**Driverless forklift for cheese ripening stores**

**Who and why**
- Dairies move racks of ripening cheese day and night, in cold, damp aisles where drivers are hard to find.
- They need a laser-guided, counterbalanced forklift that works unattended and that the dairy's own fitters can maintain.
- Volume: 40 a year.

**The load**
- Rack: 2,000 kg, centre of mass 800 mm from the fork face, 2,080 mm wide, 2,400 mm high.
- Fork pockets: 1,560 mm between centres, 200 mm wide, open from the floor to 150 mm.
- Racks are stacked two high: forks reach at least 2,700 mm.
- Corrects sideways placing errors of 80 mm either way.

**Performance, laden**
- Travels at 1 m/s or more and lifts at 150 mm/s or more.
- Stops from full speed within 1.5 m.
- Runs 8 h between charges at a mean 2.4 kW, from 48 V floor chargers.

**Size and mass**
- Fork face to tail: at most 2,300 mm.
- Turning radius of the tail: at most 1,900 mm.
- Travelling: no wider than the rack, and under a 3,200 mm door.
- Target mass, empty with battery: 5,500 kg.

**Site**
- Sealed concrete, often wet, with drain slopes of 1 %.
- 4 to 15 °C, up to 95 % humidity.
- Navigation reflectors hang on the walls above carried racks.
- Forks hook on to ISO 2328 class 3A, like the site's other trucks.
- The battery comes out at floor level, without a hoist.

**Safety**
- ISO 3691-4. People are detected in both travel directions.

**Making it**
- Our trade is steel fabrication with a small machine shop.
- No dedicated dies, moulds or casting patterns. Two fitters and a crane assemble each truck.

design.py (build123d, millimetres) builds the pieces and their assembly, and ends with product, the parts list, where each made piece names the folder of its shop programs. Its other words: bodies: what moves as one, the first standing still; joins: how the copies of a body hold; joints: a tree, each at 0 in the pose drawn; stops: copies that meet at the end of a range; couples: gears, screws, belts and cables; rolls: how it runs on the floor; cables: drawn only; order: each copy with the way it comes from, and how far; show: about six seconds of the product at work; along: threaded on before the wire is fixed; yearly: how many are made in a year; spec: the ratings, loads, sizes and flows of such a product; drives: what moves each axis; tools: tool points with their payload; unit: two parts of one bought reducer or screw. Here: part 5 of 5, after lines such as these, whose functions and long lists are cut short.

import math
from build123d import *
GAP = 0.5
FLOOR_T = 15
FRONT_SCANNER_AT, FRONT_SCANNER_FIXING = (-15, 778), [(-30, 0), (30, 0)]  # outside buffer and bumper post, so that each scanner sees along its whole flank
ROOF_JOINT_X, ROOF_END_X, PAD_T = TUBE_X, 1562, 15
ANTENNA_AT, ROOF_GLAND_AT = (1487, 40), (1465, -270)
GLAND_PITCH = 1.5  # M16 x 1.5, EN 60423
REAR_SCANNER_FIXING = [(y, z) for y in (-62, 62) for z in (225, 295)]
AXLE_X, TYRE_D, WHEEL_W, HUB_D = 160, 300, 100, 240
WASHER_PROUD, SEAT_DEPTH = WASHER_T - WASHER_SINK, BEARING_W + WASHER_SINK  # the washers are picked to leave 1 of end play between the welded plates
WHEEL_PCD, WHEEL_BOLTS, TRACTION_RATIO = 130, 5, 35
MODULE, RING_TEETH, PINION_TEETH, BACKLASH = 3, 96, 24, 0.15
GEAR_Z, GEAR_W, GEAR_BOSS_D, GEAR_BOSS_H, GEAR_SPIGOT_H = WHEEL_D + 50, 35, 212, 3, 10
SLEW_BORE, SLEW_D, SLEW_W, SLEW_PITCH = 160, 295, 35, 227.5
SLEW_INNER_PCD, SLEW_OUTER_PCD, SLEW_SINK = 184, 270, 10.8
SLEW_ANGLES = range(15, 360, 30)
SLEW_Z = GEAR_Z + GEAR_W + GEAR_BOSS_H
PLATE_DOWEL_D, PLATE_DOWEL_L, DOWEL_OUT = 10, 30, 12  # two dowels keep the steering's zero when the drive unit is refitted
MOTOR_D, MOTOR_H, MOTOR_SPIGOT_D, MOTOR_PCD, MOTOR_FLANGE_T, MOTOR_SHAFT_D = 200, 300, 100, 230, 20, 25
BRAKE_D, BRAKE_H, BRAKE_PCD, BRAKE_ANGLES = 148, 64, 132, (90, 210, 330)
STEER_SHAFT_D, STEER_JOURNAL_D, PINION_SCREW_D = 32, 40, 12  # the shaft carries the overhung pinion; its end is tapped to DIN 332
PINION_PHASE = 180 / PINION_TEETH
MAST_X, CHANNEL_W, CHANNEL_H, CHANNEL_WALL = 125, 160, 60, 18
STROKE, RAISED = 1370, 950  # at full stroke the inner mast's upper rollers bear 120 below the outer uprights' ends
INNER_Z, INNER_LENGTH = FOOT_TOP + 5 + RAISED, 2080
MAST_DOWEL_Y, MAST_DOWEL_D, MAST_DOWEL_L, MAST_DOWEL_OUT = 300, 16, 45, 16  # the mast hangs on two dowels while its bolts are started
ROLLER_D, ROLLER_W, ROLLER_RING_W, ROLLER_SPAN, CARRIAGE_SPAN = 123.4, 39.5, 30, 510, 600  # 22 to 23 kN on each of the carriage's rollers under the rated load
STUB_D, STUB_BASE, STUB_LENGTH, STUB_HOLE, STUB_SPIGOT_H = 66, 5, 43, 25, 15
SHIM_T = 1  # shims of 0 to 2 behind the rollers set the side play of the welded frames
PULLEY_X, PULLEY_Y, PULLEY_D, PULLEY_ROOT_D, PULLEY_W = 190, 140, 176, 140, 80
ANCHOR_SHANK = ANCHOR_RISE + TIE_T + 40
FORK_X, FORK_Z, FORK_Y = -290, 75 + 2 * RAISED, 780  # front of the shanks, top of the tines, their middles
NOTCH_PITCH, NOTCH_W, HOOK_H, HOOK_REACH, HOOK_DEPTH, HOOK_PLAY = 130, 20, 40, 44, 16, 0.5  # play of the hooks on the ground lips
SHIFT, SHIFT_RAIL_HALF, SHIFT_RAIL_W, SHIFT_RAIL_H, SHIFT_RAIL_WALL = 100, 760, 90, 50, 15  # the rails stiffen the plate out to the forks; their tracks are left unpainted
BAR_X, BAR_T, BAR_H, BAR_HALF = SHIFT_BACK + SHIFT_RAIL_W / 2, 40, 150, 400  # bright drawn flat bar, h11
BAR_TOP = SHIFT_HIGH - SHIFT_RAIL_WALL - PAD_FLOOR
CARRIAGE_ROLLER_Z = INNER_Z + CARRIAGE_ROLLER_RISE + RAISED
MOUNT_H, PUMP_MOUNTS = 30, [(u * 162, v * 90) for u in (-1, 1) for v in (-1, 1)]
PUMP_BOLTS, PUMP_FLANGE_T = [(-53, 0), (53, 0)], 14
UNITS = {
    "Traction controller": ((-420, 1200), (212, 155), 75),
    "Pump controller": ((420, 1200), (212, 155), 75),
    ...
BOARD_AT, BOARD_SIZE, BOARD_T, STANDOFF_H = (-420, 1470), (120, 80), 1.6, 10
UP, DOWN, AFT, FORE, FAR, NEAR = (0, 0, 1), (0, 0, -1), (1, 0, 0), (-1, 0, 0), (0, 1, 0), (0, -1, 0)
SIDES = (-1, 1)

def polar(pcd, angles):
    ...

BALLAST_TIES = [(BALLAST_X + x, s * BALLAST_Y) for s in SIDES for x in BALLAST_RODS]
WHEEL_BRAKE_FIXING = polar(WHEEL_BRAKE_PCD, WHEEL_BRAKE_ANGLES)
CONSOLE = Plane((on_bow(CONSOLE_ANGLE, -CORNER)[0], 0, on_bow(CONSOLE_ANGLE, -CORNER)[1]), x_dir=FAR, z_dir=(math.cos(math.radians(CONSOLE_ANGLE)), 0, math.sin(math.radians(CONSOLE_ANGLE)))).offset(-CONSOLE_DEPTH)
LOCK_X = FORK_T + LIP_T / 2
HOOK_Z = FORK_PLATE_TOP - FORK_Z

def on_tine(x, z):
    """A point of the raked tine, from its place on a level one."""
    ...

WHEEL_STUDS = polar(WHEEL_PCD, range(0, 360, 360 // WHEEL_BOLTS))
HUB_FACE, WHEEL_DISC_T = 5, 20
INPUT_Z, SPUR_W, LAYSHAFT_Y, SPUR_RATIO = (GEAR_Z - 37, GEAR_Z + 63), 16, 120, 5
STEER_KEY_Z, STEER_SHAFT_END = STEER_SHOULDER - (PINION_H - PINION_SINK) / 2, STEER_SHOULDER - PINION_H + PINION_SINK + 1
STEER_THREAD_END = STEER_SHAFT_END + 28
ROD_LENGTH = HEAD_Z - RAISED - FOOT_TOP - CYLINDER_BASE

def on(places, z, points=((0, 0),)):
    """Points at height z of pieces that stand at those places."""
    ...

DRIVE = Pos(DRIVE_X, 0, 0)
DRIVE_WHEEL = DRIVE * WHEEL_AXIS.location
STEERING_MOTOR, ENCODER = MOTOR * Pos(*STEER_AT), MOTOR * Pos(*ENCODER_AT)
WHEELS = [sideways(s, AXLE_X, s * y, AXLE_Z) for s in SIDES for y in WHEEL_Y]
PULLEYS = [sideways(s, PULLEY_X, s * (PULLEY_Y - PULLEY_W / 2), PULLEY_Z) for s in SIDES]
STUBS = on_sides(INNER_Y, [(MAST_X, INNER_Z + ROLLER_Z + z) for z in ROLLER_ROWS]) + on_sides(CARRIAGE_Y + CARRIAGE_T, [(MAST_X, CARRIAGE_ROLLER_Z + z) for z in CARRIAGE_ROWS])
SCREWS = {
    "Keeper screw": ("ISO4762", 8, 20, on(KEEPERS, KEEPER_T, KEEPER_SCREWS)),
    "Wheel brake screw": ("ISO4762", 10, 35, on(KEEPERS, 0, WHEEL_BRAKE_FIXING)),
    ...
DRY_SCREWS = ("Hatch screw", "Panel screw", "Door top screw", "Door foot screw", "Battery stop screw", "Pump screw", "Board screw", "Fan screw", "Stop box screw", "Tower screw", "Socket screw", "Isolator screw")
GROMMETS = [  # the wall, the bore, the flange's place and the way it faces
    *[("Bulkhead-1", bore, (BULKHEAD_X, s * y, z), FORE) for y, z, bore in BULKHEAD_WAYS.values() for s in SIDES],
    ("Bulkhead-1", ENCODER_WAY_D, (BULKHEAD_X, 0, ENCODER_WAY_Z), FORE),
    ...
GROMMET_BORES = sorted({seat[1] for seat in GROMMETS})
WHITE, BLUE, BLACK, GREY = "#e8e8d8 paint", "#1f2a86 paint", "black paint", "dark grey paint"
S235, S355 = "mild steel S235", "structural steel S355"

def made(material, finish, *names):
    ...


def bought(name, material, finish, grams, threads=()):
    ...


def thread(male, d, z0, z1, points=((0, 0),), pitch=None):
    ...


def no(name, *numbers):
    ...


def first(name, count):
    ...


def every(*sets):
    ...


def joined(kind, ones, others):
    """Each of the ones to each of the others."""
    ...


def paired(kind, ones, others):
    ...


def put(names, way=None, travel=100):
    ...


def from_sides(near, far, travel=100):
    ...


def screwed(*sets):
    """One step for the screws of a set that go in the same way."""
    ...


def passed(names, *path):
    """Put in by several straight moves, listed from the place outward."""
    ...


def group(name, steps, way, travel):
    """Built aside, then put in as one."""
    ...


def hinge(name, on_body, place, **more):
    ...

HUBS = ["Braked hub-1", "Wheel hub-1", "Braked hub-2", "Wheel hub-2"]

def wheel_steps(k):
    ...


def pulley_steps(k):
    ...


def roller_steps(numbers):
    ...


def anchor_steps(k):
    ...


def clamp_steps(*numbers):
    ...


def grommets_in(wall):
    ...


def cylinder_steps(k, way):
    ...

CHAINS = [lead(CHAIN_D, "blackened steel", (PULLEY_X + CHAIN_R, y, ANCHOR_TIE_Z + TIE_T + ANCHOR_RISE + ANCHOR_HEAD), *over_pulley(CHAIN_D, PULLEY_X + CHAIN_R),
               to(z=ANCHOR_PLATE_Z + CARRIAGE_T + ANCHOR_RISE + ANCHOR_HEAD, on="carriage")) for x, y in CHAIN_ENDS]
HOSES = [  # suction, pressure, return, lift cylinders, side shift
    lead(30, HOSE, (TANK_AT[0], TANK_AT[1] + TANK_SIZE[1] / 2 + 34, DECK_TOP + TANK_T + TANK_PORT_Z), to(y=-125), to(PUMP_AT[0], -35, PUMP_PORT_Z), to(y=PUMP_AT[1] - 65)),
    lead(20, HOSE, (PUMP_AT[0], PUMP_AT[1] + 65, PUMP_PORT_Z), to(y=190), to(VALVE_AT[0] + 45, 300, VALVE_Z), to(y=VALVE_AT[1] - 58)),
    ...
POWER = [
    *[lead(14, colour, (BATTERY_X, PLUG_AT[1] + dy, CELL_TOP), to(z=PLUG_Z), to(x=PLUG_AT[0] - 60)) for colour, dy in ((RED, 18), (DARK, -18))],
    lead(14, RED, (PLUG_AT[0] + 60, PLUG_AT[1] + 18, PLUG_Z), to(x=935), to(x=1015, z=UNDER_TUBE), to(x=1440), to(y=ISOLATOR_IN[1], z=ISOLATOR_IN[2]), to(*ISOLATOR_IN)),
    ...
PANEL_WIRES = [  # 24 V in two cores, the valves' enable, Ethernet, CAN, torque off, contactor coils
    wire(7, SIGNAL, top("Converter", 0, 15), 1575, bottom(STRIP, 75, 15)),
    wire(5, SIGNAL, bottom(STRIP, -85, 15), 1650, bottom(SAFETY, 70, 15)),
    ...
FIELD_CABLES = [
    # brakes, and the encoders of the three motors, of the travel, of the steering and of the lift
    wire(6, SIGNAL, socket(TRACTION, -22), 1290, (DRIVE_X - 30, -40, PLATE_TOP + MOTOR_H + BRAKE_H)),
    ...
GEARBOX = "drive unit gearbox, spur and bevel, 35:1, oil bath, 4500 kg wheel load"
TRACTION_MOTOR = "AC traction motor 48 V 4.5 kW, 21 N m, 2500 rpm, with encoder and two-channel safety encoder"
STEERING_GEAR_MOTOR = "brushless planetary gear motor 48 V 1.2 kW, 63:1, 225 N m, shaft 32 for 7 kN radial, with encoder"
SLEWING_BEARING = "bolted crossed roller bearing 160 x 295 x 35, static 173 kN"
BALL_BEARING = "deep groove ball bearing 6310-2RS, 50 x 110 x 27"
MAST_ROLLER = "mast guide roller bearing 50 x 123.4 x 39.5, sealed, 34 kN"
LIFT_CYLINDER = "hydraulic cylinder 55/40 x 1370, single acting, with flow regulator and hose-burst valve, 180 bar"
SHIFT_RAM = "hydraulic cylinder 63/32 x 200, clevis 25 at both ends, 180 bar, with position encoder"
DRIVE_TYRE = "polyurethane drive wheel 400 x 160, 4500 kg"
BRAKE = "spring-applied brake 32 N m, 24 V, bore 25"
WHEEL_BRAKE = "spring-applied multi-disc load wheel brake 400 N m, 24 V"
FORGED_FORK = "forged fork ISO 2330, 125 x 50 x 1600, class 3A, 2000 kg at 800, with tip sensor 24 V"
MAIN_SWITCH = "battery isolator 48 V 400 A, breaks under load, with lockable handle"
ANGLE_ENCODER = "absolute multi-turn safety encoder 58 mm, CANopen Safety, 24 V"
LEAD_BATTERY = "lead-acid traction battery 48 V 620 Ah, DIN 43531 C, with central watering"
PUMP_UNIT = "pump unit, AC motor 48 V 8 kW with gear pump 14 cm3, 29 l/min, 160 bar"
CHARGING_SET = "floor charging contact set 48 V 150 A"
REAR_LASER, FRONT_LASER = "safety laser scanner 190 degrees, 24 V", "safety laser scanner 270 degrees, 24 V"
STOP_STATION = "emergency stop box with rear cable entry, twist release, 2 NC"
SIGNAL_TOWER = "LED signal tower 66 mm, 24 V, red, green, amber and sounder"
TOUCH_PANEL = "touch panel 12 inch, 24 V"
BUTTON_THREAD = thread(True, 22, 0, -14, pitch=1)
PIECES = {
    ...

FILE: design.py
    **made("alloy steel 42CrMo4", "blackened steel", "Wheel axle", "Pulley pin", "Ring gear", "Steering pinion", "Encoder pinion"),
    **made("steel C45", "blackened steel", "Wheel hub", "Braked hub", "Chain pulley"),
    **made(S235, "zinc steel", "Wheel spacer", "Pulley spacer", "Thrust washer", "Axle keeper", "Pinion washer", "Control plate"),
    **made(S235, BLACK, "Tank base", "Tank shell", "Tank end", "Tank boss", "Pump bracket"),
    **made("acetal (POM)", "white plastic", "Slide pad"),
    **made("FR4", "green", "Valve board"),
    **{name: {"bought": f"{standard} M{d}x{length}" + ("" if name in DRY_SCREWS else " thread lock")} for name, (standard, d, length, places) in SCREWS.items()},
    "Floor": {**made(S355, GREY, "Floor")["Floor"], "threads": thread(False, 16, 0, FLOOR_T, BALLAST_TIES)},
    "Scanner deck": {**made("aluminium 5052-H32", WHITE, "Scanner deck")["Scanner deck"], "threads": thread(False, 16, 0, PAD_T, [ANTENNA_AT, ROOF_GLAND_AT], GLAND_PITCH)},
    "Ballast nut": {"bought": "ISO4032 M16"},
    "Anchor nut": {"bought": "ISO4032 M20"},
    "Mast dowel": {"bought": f"ISO2338 {MAST_DOWEL_D}x{MAST_DOWEL_L}"},
    "Drive plate dowel": {"bought": f"ISO2338 {PLATE_DOWEL_D}x{PLATE_DOWEL_L}"},
    "Clevis pin": bought("clevis pin with head, 25 x 65, grooved for a circlip", "alloy steel, hardened", "zinc steel", 290),
    "Pin circlip": {**bought("shaft circlip DIN 471 25 x 1.2, groove 23.9 x 1.3", "spring steel", "blackened spring steel", 2), "flexible": True},
    "Grease nipple": bought("grease nipple DIN 71412 A M6", "steel", "zinc steel", 3, thread(True, 6, 0, -5.5)),
    "Roof plug": bought("blanking plug for a hole of 62", "rubber EPDM", "black rubber", 25),
    "Fork": bought(FORGED_FORK, "forged steel, quenched and tempered", BLACK, 101000, thread(False, 24, HOOK_Z + HOOK_H, HOOK_Z, [(LOCK_X, 0)])),
    "Fork tip sensor": bought(FORGED_FORK, "stainless steel", "black plastic", 150),
    "Ballast washer": bought("large washer ISO 7093 M16, 17 x 50 x 3", "steel", "zinc steel", 41),
    "Key": bought("parallel key DIN6885 A 8 x 7 x 25, steel C45", "steel C45", "bright steel", 10),
    "Pinion key": bought("parallel key DIN6885 A 10 x 8 x 50, steel C45", "steel C45", "bright steel", 30),
    "Roller shim": bought("shim ring 50 x 62 x 1, steel, DIN 988", "steel", "bright steel", 8),
    "Pad pin": bought("slotted spring pin ISO 8752 20 x 30, heavy duty", "spring steel", "blackened spring steel", 44),
    "Pad sleeve": bought("spacer sleeve 6.2 x 8 x 3, steel", "steel", "zinc steel", 0.5),
    "Post spacer": bought("spacer ring 8.4 x 20 x 6, steel", "steel", "zinc steel", 12),
    "Wire eye": bought("eye bolt M6, 75 kg, steel C15E, zinc-plated", "forged steel C15E", "zinc steel", 45, thread(True, 6, 0, -13)),
    "Line clamp": bought("one-bolt twin clamp for lines of 12 and 7, with steel sleeve", "PP", "black plastic", 45),
    "Pump nut": {"bought": "ISO7040 M10"},
    "Clinch nut M6": {"bought": "CLINCH M6"},
    "Clinch nut M4": {"bought": "CLINCH M4"},
    "Circlip": {**bought("shaft circlip DIN 471 50 x 2, groove 47 x 2.15", "spring steel", "blackened spring steel", 10), "flexible": True},
    "Door wing screw": bought("wing screw M8 x 20, DIN 316", "steel", "blackened steel", 27, thread(True, 8, 0, -20)),
    "Fork lock pin": bought("sprung fork latch pin M24, with knob", "steel", "zinc steel", 260, thread(True, 24, 0, -28)),
    "Standoff": bought("male-female hexagon standoff M3 x 10 + 6, 5.5 across flats, brass", "brass", "brass", 2.2, thread(True, 3, -0.75, -6) + thread(False, 3, STANDOFF_H, STANDOFF_H - 6)),
    "Button nut": bought("hex lock nut M22x1, 26 across flats, 2.5 high", "brass", "nickel", 4.7, thread(False, 22, 0, 2.5, pitch=1)),
    "Rubber mount": bought("rubber buffer B 40 x 30, M8", "rubber NR on steel", "black rubber", 80, thread(True, 8, 0, -23) + thread(False, 8, MOUNT_H, MOUNT_H - 8)),
    "Side buffer": bought("domed rubber buffer 64 x 23, M8", "rubber NR on steel", "black rubber", 90, thread(True, 8, 0, -14)),
    "Load tyre": bought("press-on polyurethane tyre 300 x 100 - 240, 2500 kg", "polyurethane on a steel band", "#c8741e plastic", 6500),
    "Wheel bearing inner ring": bought(BALL_BEARING, "bearing steel", "ground steel", 480),
    "Wheel bearing outer ring": bought(BALL_BEARING, "bearing steel", "ground steel", 600),
    "Pulley bearing inner ring": bought(BALL_BEARING, "bearing steel", "ground steel", 480),
    "Pulley bearing outer ring": bought(BALL_BEARING, "bearing steel", "ground steel", 600),
    "Guide roller inner ring": bought(MAST_ROLLER, "bearing steel", "ground steel", 550),
    "Guide roller": bought(MAST_ROLLER, "bearing steel", "ground steel", 2200),
    "Slewing bearing outer ring": bought(SLEWING_BEARING, "bearing steel", "ground steel", 6546),
    "Slewing bearing inner ring": bought(SLEWING_BEARING, "bearing steel", "ground steel", 4854, thread(False, 10, 0, SLEW_W, polar(SLEW_INNER_PCD, SLEW_ANGLES))),
    "Gearbox housing": bought(GEARBOX, "cast iron", BLACK, 48000),
    "Gearbox pinion": bought(GEARBOX, "steel", "ground steel", 1200),
    "Gearbox layshaft": bought(GEARBOX, "steel", "ground steel", 5000),
    "Gearbox hub": bought(GEARBOX, "steel", "ground steel", 11500, thread(False, 14, HUB_FACE, 25, WHEEL_STUDS)),
    "Drive wheel": bought(DRIVE_TYRE, "cast iron", GREY, 27000),
    "Drive tyre": bought(DRIVE_TYRE, "polyurethane", "#c8741e plastic", 8500),
    "Traction motor stator": bought(TRACTION_MOTOR, "steel, copper and aluminium", GREY, 27000, thread(False, 6, MOTOR_H, MOTOR_H - 12, polar(BRAKE_PCD, BRAKE_ANGLES))),
    "Traction motor rotor": bought(TRACTION_MOTOR, "steel", "ground steel", 12000),
    "Brake body": bought(BRAKE, "steel", "zinc steel", 4930),
    "Brake disc": bought(BRAKE, "steel hub, aluminium disc with linings", "black linings", 415),
    "Wheel brake body": bought(WHEEL_BRAKE, "steel", "zinc steel", 3800, thread(False, 10, -GAP - WASHER_PROUD, 18 - GAP - WASHER_PROUD, WHEEL_BRAKE_FIXING)),
    "Wheel brake disc": bought(WHEEL_BRAKE, "steel with linings", "black linings", 1200),
    "Steering motor": bought(STEERING_GEAR_MOTOR, "steel and aluminium", "aluminium", 12500),
    "Steering motor shaft": bought(STEERING_GEAR_MOTOR, "steel", "ground steel", 1530, thread(False, PINION_SCREW_D, STEER_SHAFT_END, STEER_THREAD_END)),
    "Steering encoder": bought(ANGLE_ENCODER, "aluminium", "aluminium", 350),
    "Steering encoder shaft": bought(ANGLE_ENCODER, "stainless steel", "ground steel", 80),
    "Lift cylinder barrel": bought(LIFT_CYLINDER, "steel", BLACK, 20000),
    "Lift cylinder rod": bought(LIFT_CYLINDER, "steel, hard chromed", "chrome", 21300, thread(False, 16, ROD_LENGTH, ROD_LENGTH - 36)),
    "Shift cylinder barrel": bought(SHIFT_RAM, "steel", BLACK, 6300),
    "Shift cylinder rod": bought(SHIFT_RAM, "steel, hard chromed", "chrome", 3400),
    "Chain anchor": bought("leaf chain anchor bolt M20, for BL634", "alloy steel", "zinc steel", 850, thread(True, 20, 0, -ANCHOR_SHANK)),
    "Height encoder": bought("draw-wire safety encoder 2 m, absolute, CANopen Safety, 24 V", "aluminium", "aluminium", 900),
    "Junction box": bought("terminal box 310 x 210 x 95, IP65", "polyester", BLACK, 3200),
    "Load sensor": bought("laser distance sensor 24 V", "zinc", "black plastic", 200),
    "Sensor distributor": bought("sensor distributor 24 V, four M12 sockets", "polyamide", "black plastic", 120),
    "Battery track": bought("battery roller track 1320 x 70, 9 rollers", "steel", "zinc steel", 12000),
    "Battery tray": bought(LEAD_BATTERY, "steel", "grey paint", 120000),
    "Battery cells": bought(LEAD_BATTERY, "lead cells in polypropylene", "#5a5048 plastic", 820000),
    "Charging block": bought(CHARGING_SET, "glass-filled polyamide", "black plastic", 700),
    "Charging contact": bought(CHARGING_SET, "copper", "copper", 260),
    "Battery plug": bought("battery connector DIN 43589, 320 A", "polyamide", "black plastic", 800),
    "Isolator": bought(MAIN_SWITCH, "polyamide and copper", "yellow plastic", 900),
    "Isolator handle": bought(MAIN_SWITCH, "polyamide", "red plastic", 40),
    "Drain plug": bought("screw plug M27x2 with sealing ring", "steel", "zinc steel", 110, thread(True, 27, 0, -12, pitch=2)),
    "Suction fitting": bought("hose fitting M27x2 with sealing ring, for hose 25", "steel", "zinc steel", 110, thread(True, 27, 0, -12, pitch=2)),
    "Return filter": bought("tank-top return filter 10 micron, 40 l/min, with its flange seal", "aluminium", "aluminium", 1100),
    "Filler cap": bought("filler breather cap with strainer and flange seal", "polyamide", "red plastic", 250),
    "Pump motor": bought(PUMP_UNIT, "steel, copper and aluminium", GREY, 42000, thread(False, 10, 0, 20, PUMP_BOLTS)),
    "Gear pump": bought(PUMP_UNIT, "aluminium", "aluminium", 3500),
    "Valve block": bought("hydraulic valve block with relief, holding, proportional lowering and 4/3 valves, 24 V", "aluminium", "aluminium", 7000),
    "Traction controller": bought("AC motor controller 48 V 350 A, with safe torque off and brake output", "aluminium", "black plastic", 2800),
    "Pump controller": bought("AC motor controller 48 V 450 A, with safe torque off", "aluminium", "black plastic", 2800),
    "Steering controller": bought("steering motor controller 48 V 70 A, with safe torque off", "aluminium", "black plastic", 1200),
    "Main contactor": bought("DC contactor 48 V 400 A, coil 24 V", "polyamide and copper", "black plastic", 1400),
    "Charge contactor": bought("DC contactor 48 V 200 A, coil 24 V", "polyamide and copper", "black plastic", 900),
    "Main fuse": bought("strip fuse 355 A in its holder", "ceramic", "white plastic", 300),
    "Steering fuse": bought("strip fuse 50 A, 80 V, in its holder", "ceramic", "white plastic", 90),
    "Control fuse": bought("strip fuse 20 A, 80 V, in its holder", "ceramic", "white plastic", 90),
    "Key relay": bought("DC relay 48 V 30 A, coil 48 V", "polyamide and copper", "black plastic", 120),
    "Converter": bought("isolated DC/DC converter 48 V to 24 V, 20 A, fused", "aluminium", "aluminium", 1500),
    "Vehicle computer": bought("fanless vehicle computer 24 V 25 W, CAN and Ethernet", "aluminium", "aluminium", 2400),
    "Safety controller": bought("modular safety controller 24 V on a 35 mm rail", "polycarbonate", "yellow plastic", 1100),

    "Terminal strip": bought("terminal blocks with fuses on a 35 mm rail", "polyamide", "grey plastic", 450),
    "Radio": bought("WLAN client 5 GHz, 24 V, for an outside antenna", "aluminium", "#2c5c8c paint", 500),
    "Fan": bought("fan 120 x 38, 24 V 6 W", "PBT", "black plastic", 280),
    "Rear safety scanner": bought(REAR_LASER, "aluminium", "yellow paint", 3000, [{"male": False, "d": 6, "pitch": 1, "from": [0, y, z], "to": [10, y, z]} for y, z in REAR_SCANNER_FIXING]),
    "Rear scanner window": bought(REAR_LASER, "polycarbonate", "black plastic", 300),
    "Front safety scanner": bought(FRONT_LASER, "aluminium", "#2a2850 paint", 1050, thread(False, 5, 0, 10, FRONT_SCANNER_FIXING)),
    "Front scanner window": bought(FRONT_LASER, "polycarbonate", "black plastic", 150),
    "Navigation scanner": bought("laser navigation scanner 360 degrees, 24 V", "aluminium", "#2e2e38 plastic", 1800),
    "Emergency stop box": bought(STOP_STATION, "polycarbonate", "yellow plastic", 130),
    "Emergency stop button": bought(STOP_STATION, "polyamide", "red plastic", 50),
    "Signal tower base": bought(SIGNAL_TOWER, "polycarbonate", "black plastic", 90),
    "Red lamp": bought(SIGNAL_TOWER, "polycarbonate", "#a8401c plastic", 80),
    "Green lamp": bought(SIGNAL_TOWER, "polycarbonate", "#30e080 plastic", 80),
    "Amber lamp": bought(SIGNAL_TOWER, "polycarbonate", "#d8a010 plastic", 80),
    "Sounder": bought(SIGNAL_TOWER, "polycarbonate", "black plastic", 90),
    "Antenna": bought("whip antenna 5 GHz, M16x1.5 stud", "TPE", "black plastic", 70, thread(True, 16, 0, -PAD_T, pitch=GLAND_PITCH)),
    **{f"Grommet {bore} mm": bought(f"cable grommet, bore {bore}", "rubber NBR", "black rubber", round(0.3 * bore)) for bore in GROMMET_BORES},
    "Roof gland": bought("cable gland M16x1.5", "polyamide", "black plastic", 8, thread(True, 16, 0, -10, pitch=GLAND_PITCH)),
    "Screen": bought(TOUCH_PANEL, "aluminium", "black plastic", 2200),
    "Screen glass": bought(TOUCH_PANEL, "glass", "#c8d4ec plastic", 250),
    "Console emergency stop": bought("emergency stop button 22 mm, 40 mm head, twist release, 2 NC", "polyamide", "red plastic", 60, BUTTON_THREAD),
    "Key switch": bought("key selector switch 22 mm, 2 positions, 1 NO", "polyamide", "black plastic", 60, BUTTON_THREAD),
    "Push button": bought("push button 22 mm, flush, 1 NO", "polyamide", "black plastic", 30, BUTTON_THREAD),
    "Service socket": bought("service panel with Ethernet and pendant sockets", "polyamide", "dark grey plastic", 200),
}

SIDES_OF_FRAME, CHEEKS, RAILS = first("Frame side", 2), first("Wheel cheek", 2), first("Rear rail", 2)
OUTERS, INNERS, CARRIAGE_CHEEKS = first("Outer upright", 2), first("Inner upright", 2), first("Carriage cheek", 2)
WINGS, RIBS = ["Near wing-1", "Far wing-1"], first("Mast rib", 2)

BODIES = {
    "frame": ["Floor-1"],
    "steering": ["Slewing bearing inner ring-1", "Ring gear-1", "Gearbox housing-1", *every("Ring gear screw", "Gearbox screw")],
    "traction": ["Gearbox hub-1", "Drive wheel-1", "Drive tyre-1", *every("Wheel bolt")],
    "layshaft": ["Gearbox layshaft-1"],
    "traction rotor": ["Traction motor rotor-1", "Gearbox pinion-1", "Brake disc-1", "Key-1", "Key-2"],
    "steering pinion": ["Steering motor shaft-1", "Steering pinion-1", "Pinion key-1", "Pinion washer-1", "Pinion screw-1"],
    "encoder pinion": ["Steering encoder shaft-1", "Encoder pinion-1", "Set screw-1"],
    **{f"load wheel {k}": [hub, f"Load tyre-{k}", *no("Wheel bearing outer ring", 2 * k - 1, 2 * k), *[f"Wheel brake disc-{(k + 1) // 2}"] * (k % 2)] for k, hub in enumerate(HUBS, 1)},
    "inner mast": [*INNERS, *first("Inner tie", 2), "Mast head-1", *first("Pulley lug", 4), *first("Lift cylinder rod", 2), *first("Pulley pin", 2), *first("Pulley spacer", 2), *first("Pulley bearing inner ring", 4),
                   *no("Thrust washer", 9, 10, 11, 12), "Wire eye-1", *first("Roller stub", 4), *first("Roller shim", 4), *first("Guide roller inner ring", 4), *first("Circlip", 4), *every("Rod screw", "Pulley pin screw")],
    **{f"pulley {k}": [f"Chain pulley-{k}", *no("Pulley bearing outer ring", 2 * k - 1, 2 * k)] for k in (1, 2)},
    "carriage": [*CARRIAGE_CHEEKS, *first("Carriage bar", 2), "Anchor plate-1", "Barrel lug-1", *first("Slide pad", 4), "Shift cylinder barrel-1", "Clevis pin-1", "Pin circlip-1", *no("Chain anchor", 3, 4), *no("Anchor nut", 3, 4, 7, 8),
                 *first("Pad pin", 8), *first("Pad sleeve", 4), *no("Line clamp", 5, 6), *no("Clamp screw", 5, 6), *grommets_in("Carriage cheek-1"),
                 *no("Roller stub", 5, 6, 7, 8), *no("Roller shim", 5, 6, 7, 8), *no("Guide roller inner ring", 5, 6, 7, 8), *no("Circlip", 5, 6, 7, 8), *every("Pad screw")],
    **{f"roller {k}": [f"Guide roller-{k}"] for k in range(1, 9)},
    "shifter": ["Fork plate-1", *first("Shift bar", 2), *first("Shift rail", 2), "Rod lug-1", "Shift cylinder rod-1", "Clevis pin-2", "Pin circlip-2", "Backrest-1", "Load sensor-1", "Sensor distributor-1",
                *first("Grease nipple", 4), *first("Fork", 2), *first("Fork tip sensor", 2), *first("Fork lock pin", 2), *every("Backrest screw", "Sensor screw", "Fork stop screw")],
}

JOINS = [  # all welds are fillets, MAG in steel and TIG in the doors
    *joined("weld", SIDES_OF_FRAME, ["Floor-1", "Bulkhead-1", "Battery wall-1", "Deck-1", *RIBS, *first("Cross tube", 2), *RAILS]),
    *joined("weld", ["Floor-1"], ["Bulkhead-1", "Battery wall-1", *first("Drive wall", 2), *first("Battery guide", 2), "Bumper-1"]),
    *joined("weld", ["Battery wall-1"], ["Deck-1", *first("Drive wall", 2)]),
    *joined("weld", ["Bulkhead-1"], ["Deck-1", *RIBS, *CHEEKS, *WINGS]),
    *paired("weld", WINGS, SIDES_OF_FRAME),
    ["Bumper lip-1", "Bumper-1", "weld"],
    *joined("weld", OUTERS, ["Mast foot-1", "Lower tie-1", "Anchor tie-1", "Top tie-1"]),
    *joined("weld", INNERS, [*first("Inner tie", 2), "Mast head-1"]),
    *joined("weld", ["Mast head-1"], first("Pulley lug", 4)),
    *paired("weld", first("Roller stub", 8), [carrier for carrier in INNERS + CARRIAGE_CHEEKS for k in range(2)]),
    *joined("weld", CARRIAGE_CHEEKS, [*first("Carriage bar", 2), "Anchor plate-1"]),
    *joined("weld", ["Barrel lug-1"], CARRIAGE_CHEEKS),
    *joined("weld", ["Fork plate-1"], first("Shift bar", 2)),
    *paired("weld", first("Shift bar", 2), first("Shift rail", 2)),
    ["Rod lug-1", "Shift rail-1", "weld"],
    *joined("weld", ["Tank base-1", "Tank shell-1"], first("Tank end", 2)),
    *joined("weld", ["Tank shell-1"], ["Tank base-1", *first("Tank boss", 2)]),
    *joined("weld", ["Pole-1"], ["Pole foot-1", "Pole collar-1", "Pole cap-1"]),
    ["Console-1", "Upper door-1", "weld"],
    *paired("weld", ["Near corner strip-1", "Far corner strip-1"], ["Near corner post-1", "Far corner post-1"]),
    *paired("weld", first("Door ledge", 4), 2 * ["Lower door-1"] + 2 * ["Upper door-1"]),
    *paired("press", first("Load tyre", 4), HUBS),
    *[[f"Wheel bearing outer ring-{k}", HUBS[(k - 1) // 2], "press"] for k in range(1, 9)],
    *paired("press", first("Drive plate dowel", 2), first("Drive wall", 2)),
    *joined("press", first("Mast dowel", 2), ["Anchor tie-1"]),
    *joined("press", first("Roof plug", 2), ["Scanner deck-1"]),
    *paired("snap", first("Pin circlip", 2), first("Clevis pin", 2)),
    *[[f"Pulley bearing outer ring-{k}", f"Chain pulley-{(k + 1) // 2}", "press"] for k in range(1, 5)],
    *paired("snap", first("Circlip", 8), first("Roller stub", 8)),
    *[[grommet, wall, "press"] for wall in sorted({seat[0] for seat in GROMMETS}) for grommet in grommets_in(wall)],  # pushed in by hand
    *[[f"Pad pin-{k}", f"Carriage bar-{(k + 3) // 4}", "press"] for k in range(1, 9)],
    *paired("press", first("Clinch nut M6", 10), 2 * ["Side panel-1"] + 2 * ["Side panel-2"] + 4 * ["Upper door-1"] + 2 * ["Lower door-1"]),
    *paired("press", first("Clinch nut M4", 8), 4 * ["Console-1"] + 4 * ["Lower door-1"]),
    ["Screen glass-1", "Screen-1", "glue"],  # bonded by the panel's maker
    ["Gearbox pinion-1", "Traction motor rotor-1", "press"],  # both are warmed and slid onto the shaft, H7 on m6, and the keys carry the torque
    ["Brake disc-1", "Traction motor rotor-1", "press"],
]

JOINTS = [
    hinge("steering", "frame", DRIVE * Pos(0, 0, SLEW_Z + SLEW_W / 2), range=[-180, 180]),
    hinge("traction", "steering", DRIVE_WHEEL),
    hinge("layshaft", "steering", DRIVE * Pos(0, LAYSHAFT_Y, INPUT_Z[0])),
    hinge("traction rotor", "steering", DRIVE * Pos(0, 0, GEAR_Z)),  # the rotor runs in its stator on the frame, and only its pinion in the steered gearbox, on the same axis
    hinge("steering pinion", "frame", STEERING_MOTOR),
    hinge("encoder pinion", "frame", ENCODER),
    *[hinge(f"load wheel {k}", "frame", place) for k, place in enumerate(on(WHEELS, WHEEL_W / 2), 1)],
    {"name": "lift", "type": "slide", "on": "frame", "moves": "inner mast", "at": [MAST_X, 0, INNER_Z], "axis": UP, "range": [-RAISED, STROKE - RAISED]},
    {"name": "carriage", "type": "slide", "on": "inner mast", "moves": "carriage", "at": [MAST_X, 0, CARRIAGE_ROLLER_Z], "axis": UP, "range": [-RAISED, STROKE - RAISED]},
    {"name": "side shift", "type": "slide", "on": "carriage", "moves": "shifter", "at": [BAR_X, 0, BAR_TOP], "axis": FAR, "range": [-SHIFT, SHIFT]},
    *[hinge(f"pulley {k}", "inner mast", place) for k, place in enumerate(on(PULLEYS, PULLEY_W / 2), 1)],
    *[hinge(f"roller {k}", "inner mast" if k <= 4 else "carriage", place) for k, place in enumerate(on(STUBS, STUB_BASE + SHIM_T + ROLLER_RING_W / 2), 1)],
]

CHASSIS_STEPS = [
    put("Floor-1"), put("Battery wall-1", UP), put(first("Drive wall", 2) + first("Battery guide", 2), UP), put("Bulkhead-1", FORE), put(RIBS, AFT), put("Deck-1", UP), put(CHEEKS, FORE),
    *from_sides(*SIDES_OF_FRAME), put(WINGS, FORE, 300), put(first("Cross tube", 2), AFT, 600), put(RAILS, AFT, 150), put("Bumper-1", AFT, 120), put("Bumper lip-1", AFT),
    *[step for k in range(1, 5) for step in wheel_steps(k)], *from_sides("Wheel axle-1", "Wheel axle-2", 260), put(first("Axle keeper", 2), FORE, 30), *screwed("Keeper screw", "Wheel brake screw"),
    put(grommets_in("Wheel cheek-1"), FAR, 15), put(grommets_in("Wheel cheek-2"), NEAR, 15), put(first("Drive plate dowel", 2), UP, 30),
]
DRIVE_STEPS = [
    put("Drive plate-1"), put(["Slewing bearing outer ring-1", "Slewing bearing inner ring-1"], DOWN, 50), *screwed("Slewing ring screw"), put("Ring gear-1", DOWN, 60), *screwed("Ring gear screw"),
    put(["Steering encoder-1", "Steering encoder shaft-1"], UP, 70), *screwed("Encoder screw"), put("Encoder pinion-1", DOWN, 80), *screwed("Set screw"),
    *group("steering motor", [put(["Steering motor-1", "Steering motor shaft-1"]), put("Pinion key-1", polar(2, [PINION_PHASE])[0] + (0,), 20)], UP, 110), *screwed("Steering motor screw"),
    put("Steering pinion-1", DOWN, 70), put("Pinion washer-1", DOWN, 20), *screwed("Pinion screw"),
    put(["Gearbox housing-1", "Gearbox pinion-1", "Gearbox layshaft-1", "Gearbox hub-1"], DOWN, 80), *screwed("Gearbox screw"), put(["Drive wheel-1", "Drive tyre-1"], NEAR, 220), *screwed("Wheel bolt"),
    *group("traction motor", [put(["Traction motor stator-1", "Traction motor rotor-1"]), put(["Key-1", "Key-2"], AFT, 20)], UP, 100), *screwed("Traction motor screw"),
    put(["Brake body-1", "Brake disc-1"], UP, 60), *screwed("Brake screw"),
]
CARRIAGE_STEPS = [
    put("Anchor plate-1"), *from_sides(*CARRIAGE_CHEEKS), put(first("Carriage bar", 2), FORE), put("Barrel lug-1", UP), *from_sides(no("Roller stub", 5, 6), no("Roller stub", 7, 8)),
    *roller_steps(range(5, 9)), put(first("Pad pin", 4), UP, 30), put(no("Pad pin", 5, 6, 7, 8), DOWN, 30),
    put(no("Slide pad", 1, 2), UP, 40), put(no("Slide pad", 3, 4), DOWN, 40), put(no("Pad sleeve", 1, 2), UP, 15), put(no("Pad sleeve", 3, 4), DOWN, 15), *screwed("Pad screw"),
    *anchor_steps(3), *anchor_steps(4), *clamp_steps(5, 6), put(grommets_in("Carriage cheek-1"), NEAR, 15),
]
INNER_MAST_STEPS = [
    put("Mast head-1"), put(first("Pulley lug", 4), DOWN), put(INNERS, DOWN), put(first("Inner tie", 2), AFT), *from_sides(no("Roller stub", 1, 2), no("Roller stub", 3, 4)),
    put("Wire eye-1", DOWN, 20), *roller_steps(range(1, 5)), *pulley_steps(1), *pulley_steps(2), *screwed("Pulley pin screw"), *group("carriage", CARRIAGE_STEPS, DOWN, 1700),
]
MAST_STEPS = [
    put("Mast foot-1"), put(OUTERS, UP), put(["Lower tie-1", "Anchor tie-1", "Top tie-1"], AFT), put(first("Mast dowel", 2), AFT, 40), *anchor_steps(1), *anchor_steps(2), *clamp_steps(3, 4),
    put("Height encoder-1", UP), *screwed("Wire encoder screw"), *group("inner mast", INNER_MAST_STEPS, UP, 1200),
    *cylinder_steps(1, NEAR), *cylinder_steps(2, FAR), *screwed("Cylinder foot screw", "Steady screw", "Rod screw"), put("Junction box-1", NEAR), *screwed("Junction box screw"),
]
SHIFTER_STEPS = [put("Fork plate-1"), put(first("Shift bar", 2), AFT), put(first("Shift rail", 2), AFT), put("Rod lug-1", UP), put(no("Grease nipple", 1, 2), UP, 15), put(no("Grease nipple", 3, 4), DOWN, 15)]
TANK_STEPS = [
    put("Tank base-1"), put("Tank shell-1", UP), *from_sides("Tank end-1", "Tank end-2", 30), put(first("Tank boss", 2), UP, 20), *from_sides("Drain plug-1", "Suction fitting-1", 20),
    put(["Return filter-1", "Filler cap-1"], UP, 200), *screwed("Tank fitting screw"),
]
CONTROL_STEPS = [
    put("Control plate-1"), put(grommets_in("Control plate-1"), FORE, 15), put([f"{name}-1" for name in UNITS] + ["Fan-1"], AFT, 30), put(first("Standoff", 4), AFT, 10), put("Valve board-1", AFT, 20), *screwed("Unit screw", "Fan screw", "Board screw"),
]
CONSOLE_WAY = list(CONSOLE.z_dir)
DOOR_STEPS = [
    put("Upper door-1"), put("Console-1", CONSOLE_WAY, 60), put(no("Door ledge", 3, 4), FORE, 30), put(no("Clinch nut M6", 5, 6, 7, 8), DOWN, 10), put(first("Clinch nut M4", 4), list(-CONSOLE.z_dir), 10),
    put(["Screen-1", "Screen glass-1"], CONSOLE_WAY), *screwed("Screen screw"),
    put(["Console emergency stop-1", "Key switch-1", *first("Push button", 2)], CONSOLE_WAY), put(first("Button nut", 4), list(-CONSOLE.z_dir), 60),
]


def guard_steps(k, name, way):
    return group(f"corner guard {k}", [put(name), put([f"Front safety scanner-{k}", f"Front scanner window-{k}"], FORE, 130), put(no("Front scanner screw", 2 * k - 1, 2 * k), DOWN, 20)], way, 130)


def battery_stop_steps(k, out):
    return [passed([f"Battery stop-{k}"], (0, 0, 60), (0, out, 0)), passed(no("Battery stop screw", 2 * k - 1, 2 * k), (0, 0, 80), (0, out, 0))]


ORDER = [
    *CHASSIS_STEPS, put(grommets_in("Bulkhead-1"), FORE, 15), put(grommets_in("Deck-1") + grommets_in("Near wing-1"), UP, 15), *clamp_steps(1, 2),
    *group("drive unit", DRIVE_STEPS, UP, 1950), *screwed("Drive plate bolt"),
    {"group": "rear scanner", "steps": [put("Scanner bracket-1"), put(["Rear safety scanner-1", "Rear scanner window-1"], AFT), *screwed("Rear scanner screw")]},
    passed(["@rear scanner"], (0, 0, 80), (300, 0, 0)), passed(every("Bracket screw"), (0, 0, 100), (200, 0, 0)),
    passed(["Drive guard-1"], (0, 0, 80), (300, 0, 0)), *screwed("Drive guard screw"),
    *[put(no("Short ballast slab", k, k + 1), UP, 1900) for k in (1, 3)], *[put(no("Long ballast slab", k, k + 1), UP, 1600) for k in (1, 3, 5)],
    *screwed("Ballast rod"), put(first("Ballast washer", 4), UP, 40), put(first("Ballast nut", 4), UP, 40),
    put(["Charging block-1", *first("Charging contact", 2)], UP), *screwed("Charging block screw"),
    passed(first("Battery track", 2), (0, 0, 60), (0, -1400, 0)), passed(every("Track screw"), (0, 0, 100), (0, -1400, 0)),
    *battery_stop_steps(1, -150),
    *group("mast", MAST_STEPS, FORE, 450), passed(first("Mast bolt", 4), (300, 0, 0), (0, -1200, 0)), passed(no("Mast bolt", 5, 6, 7, 8), (150, 0, 0), (0, 0, 500)),
    passed(["Shift cylinder barrel-1", "Shift cylinder rod-1"], (0, 70, 0), (0, 0, 100)), put("Clevis pin-1", UP, 70), put("Pin circlip-1", DOWN, 15),
    *group("shifter", SHIFTER_STEPS, FAR, 1400), put("Clevis pin-2", UP, 70), put("Pin circlip-2", DOWN, 15),
    put("Backrest-1", UP, 600), put(["Load sensor-1", "Sensor distributor-1"], AFT, 20), *screwed("Backrest screw", "Sensor screw"),
    *from_sides(["Fork-1", "Fork tip sensor-1"], ["Fork-2", "Fork tip sensor-2"], 200), put(first("Fork lock pin", 2), UP, 60), *screwed("Fork stop screw"),
    *group("tank", TANK_STEPS, UP, 900), *screwed("Tank screw"),
    put(first("Rubber mount", 4), UP, 30), put("Pump bracket-1", UP, 900), *screwed("Mount screw"),
    *group("pump", [put("Pump motor-1"), put("Gear pump-1", DOWN), *screwed("Gear pump screw")], UP, 800), *screwed("Pump screw"), put(first("Pump nut", 4), DOWN, 20),
    put(["Valve block-1", "Battery plug-1"], UP, 900), *screwed("Valve block screw", "Plug screw"),
    *group("control plate", CONTROL_STEPS, AFT, 600), *screwed("Control plate screw"),
    put(["Battery tray-1", "Battery cells-1"], FAR, 1400), *battery_stop_steps(2, 150),
    *[put([f"Emergency stop box-{k}", f"Emergency stop button-{k}"], FORE) for k in (1, 2)], *screwed("Stop box screw"),
    *group("near post", [put("Near corner post-1"), put("Near corner strip-1", AFT, 30)], AFT, 150),
    *group("far post", [put("Far corner post-1"), put("Far corner strip-1", AFT, 30)], AFT, 150),
    passed(first("Corner post screw", 4), (0, 80, 0), (200, 0, 0)), passed(no("Corner post screw", 5, 6, 7, 8), (0, -80, 0), (200, 0, 0)),
    *group("near panel", [put("Side panel-1"), put(no("Clinch nut M6", 1, 2), FAR, 10)], NEAR, 100), *group("far panel", [put("Side panel-2"), put(no("Clinch nut M6", 3, 4), NEAR, 10)], FAR, 100),
    *from_sides("Near rear panel-1", "Far rear panel-1"), put(["Isolator-1", "Isolator handle-1"], FAR), *screwed("Isolator screw"), *from_sides("Hatch-1", "Hatch-2"), *screwed("Panel screw", "Hatch screw"),
    *guard_steps(1, "Near corner guard-1", NEAR), *guard_steps(2, "Far corner guard-1", FAR), put(first("Guard plate", 2), AFT, 60), *screwed("Guard screw"), *from_sides("Side buffer-1", "Side buffer-2"),
    passed(["Roof-1"], (0, 0, 10), (40, 0, 0), (0, 0, 100)), put("Scanner deck-1", UP), *screwed("Roof screw", "Scanner deck screw"),
    *group("pole", [put("Pole-1"), put("Pole foot-1", DOWN), put("Pole collar-1", UP, 200), put("Pole cap-1", UP)], UP, 100),
    passed(no("Pole screw", 1, 4), (0, 0, 40), (100, 0, 0)), passed(no("Pole screw", 2, 3), (0, 0, 40), (-100, 0, 0)),
    put("Navigation scanner-1", UP), *screwed("Navigation scanner screw"),
    put(["Signal tower base-1", "Red lamp-1", "Green lamp-1", "Amber lamp-1", "Sounder-1"], UP), *screwed("Tower screw"), put(["Antenna-1", "Roof gland-1", *first("Roof plug", 2)], UP, 30),
    *from_sides("Near arch-1", "Far arch-1", 750), *screwed("Arch screw", "Bridge screw"), *from_sides("Post spacer-1", "Post spacer-2"), *from_sides("Bumper post-1", "Bumper post-2"), *screwed("Bumper post screw"),
    *group("upper door", DOOR_STEPS, AFT, 250), *screwed("Door top screw", "Door foot screw"),
    *group("lower door", [put("Lower door-1"), put(no("Door ledge", 1, 2), FORE, 30), put(no("Clinch nut M4", 5, 6, 7, 8) + no("Clinch nut M6", 9, 10), FORE, 10), put("Service socket-1", AFT, 50),
                          *screwed("Socket screw", "Lower door screw")], AFT, 100), put(first("Door wing screw", 2), AFT, 30),
]

product = {
    "name": "Counterbalanced forklift AGV robot for cheese racks",
    "yearly": 40,
    "pieces": PIECES,
    "bodies": BODIES,
    "joins": JOINS,
    "joints": JOINTS,
    "stops": [
        *[{"joint": "lift", "at": at, "between": ["Lift cylinder rod-1", "Lift cylinder barrel-1"]} for at in (-RAISED, STROKE - RAISED)],
        *[{"joint": "side shift", "at": s * SHIFT, "between": ["Shift cylinder rod-1", "Shift cylinder barrel-1"]} for s in SIDES],
    ],
    "couples": [
        {"follows": "layshaft", "drive": "traction", "ratio": TRACTION_RATIO / SPUR_RATIO, "between": ["Gearbox layshaft-1", "Gearbox hub-1"], "unit": True},
        {"follows": "traction rotor", "drive": "layshaft", "ratio": -SPUR_RATIO, "between": ["Gearbox pinion-1", "Gearbox layshaft-1"], "unit": True},
        {"follows": "steering pinion", "drive": "steering", "ratio": -RING_TEETH / PINION_TEETH, "between": ["Steering pinion-1", "Ring gear-1"]},
        {"follows": "encoder pinion", "drive": "steering", "ratio": -RING_TEETH / PINION_TEETH, "between": ["Encoder pinion-1", "Ring gear-1"]},
        {"follows": "carriage", "drive": "lift", "ratio": 1, "cable": True},  # the two leaf chains
    ],
    "rolls": {"along": AFT, "wheels": [["traction", "Drive tyre-1"], *[[f"load wheel {k}", f"Load tyre-{k}"] for k in range(1, 5)]], "driven_by": "traction"},
    "drives": [
        {"joint": "traction", "by": ["Traction motor stator-1", "Traction motor rotor-1"], "rated": 660, "peak": 1980, "speed": 430, "brake": True, "with": "steering"},  # the rated torque lasts to 1.2 m/s; the top speed of 1.5 is for the empty vehicle
        {"joint": "steering", "by": ["Steering motor-1", "Steering motor shaft-1"], "rated": 870, "peak": 1500, "speed": 70},
        {"joint": "lift", "by": ["Lift cylinder barrel-1", "Lift cylinder rod-1"], "rated": 65000, "peak": 73000, "speed": 100, "brake": True},
        {"joint": "side shift", "by": ["Shift cylinder barrel-1", "Shift cylinder rod-1"], "rated": 33000, "peak": 37000, "speed": 40},  # on the rod side, the weaker way
    ],
    "tools": [{"on": f"Fork-{k}", "at": [FORK_X - 800, s * FORK_Y, FORK_Z + round(on_tine(-800, 0)[1])], "payload_kg": 1000} for k, s in enumerate(SIDES, 1)],  # one rack of 2,000 kg on both forks
    # 48 V, 350 A: battery, plug, isolator, main fuse and main contactor to the motor controllers, in 70 mm2 for the pump, 50 for traction and 10 for steering; each feeds its motor's
    #   three phases and reads its encoder, and the traction controller releases the motor's brake. 48 V, 150 A: floor contacts, through the charge contactor and the main fuse, to the battery.
    #   The steering controller has a fuse of 50 A.
    # 48 V, 20 A: control fuse and key relay to the converter and to the three controllers' key inputs, which power their logic and precharge them before the main contactor closes.
    #   The key switch works the relay's coil: with the key off, nothing draws on the battery.
    # 24 V, 20 A: converter to the fused terminal strip; from there computer, radio, fan, safety controller, junction box (load sensor, fork tips, side shift encoder) and valve board.
    #   The computer feeds and reads navigation scanner and screen, and talks to the controllers and the valve board on CAN.
    #   The valve board's processor and the signal tower are always live; its rail for the four valve coils runs through two contacts in series in the safety controller.
    # Stop circuit: three stop buttons, three safety scanners and the safety encoders of travel, steering and lift reach the safety controller in two channels; the reset and start buttons
    #   and, over the terminal strip, the fork tip sensors in one. It chooses the scanners' fields by speed, steering and height, and allows only 0.3 m/s with the forks above 375, or forks first
    #   with them lower, where the fork plate stands before the front scanners. On its way forks first, the truck carries them at 375, at up to 1 m/s. A scanner or fork tip asks for a controlled stop, and then the torque goes off. A stop button or a fault takes the torque off at once,
    #   drops the main contactor and all three brakes, and closes the holding and lowering valves. The safety controller releases the two wheel brakes; with them the laden vehicle's drag is 9.5 % of its weight.
    # The cables of console and service socket end in keyed plugs.
    "cables": CHAINS + HOSES + POWER + PANEL_WIRES + FIELD_CABLES,
    "order": ORDER,
    "show": [
        {"move": {"lift": -RAISED}, "seconds": 1.5},
        {"move": {"traction": -400, "side shift": 80}, "seconds": 1.2},
        {"move": {"lift": STROKE - RAISED, "side shift": -80}, "seconds": 2},
        {"move": {"traction": 0, "side shift": 0}, "seconds": 1.2},
        {"move": {"steering": 90, "lift": 0}, "seconds": 1},
        {"move": {"steering": 0}, "seconds": 0.8},
    ],
    "spec": {"grams": 5500000, "volts": 48, "watts": 2400, "run_hours": 8},
}
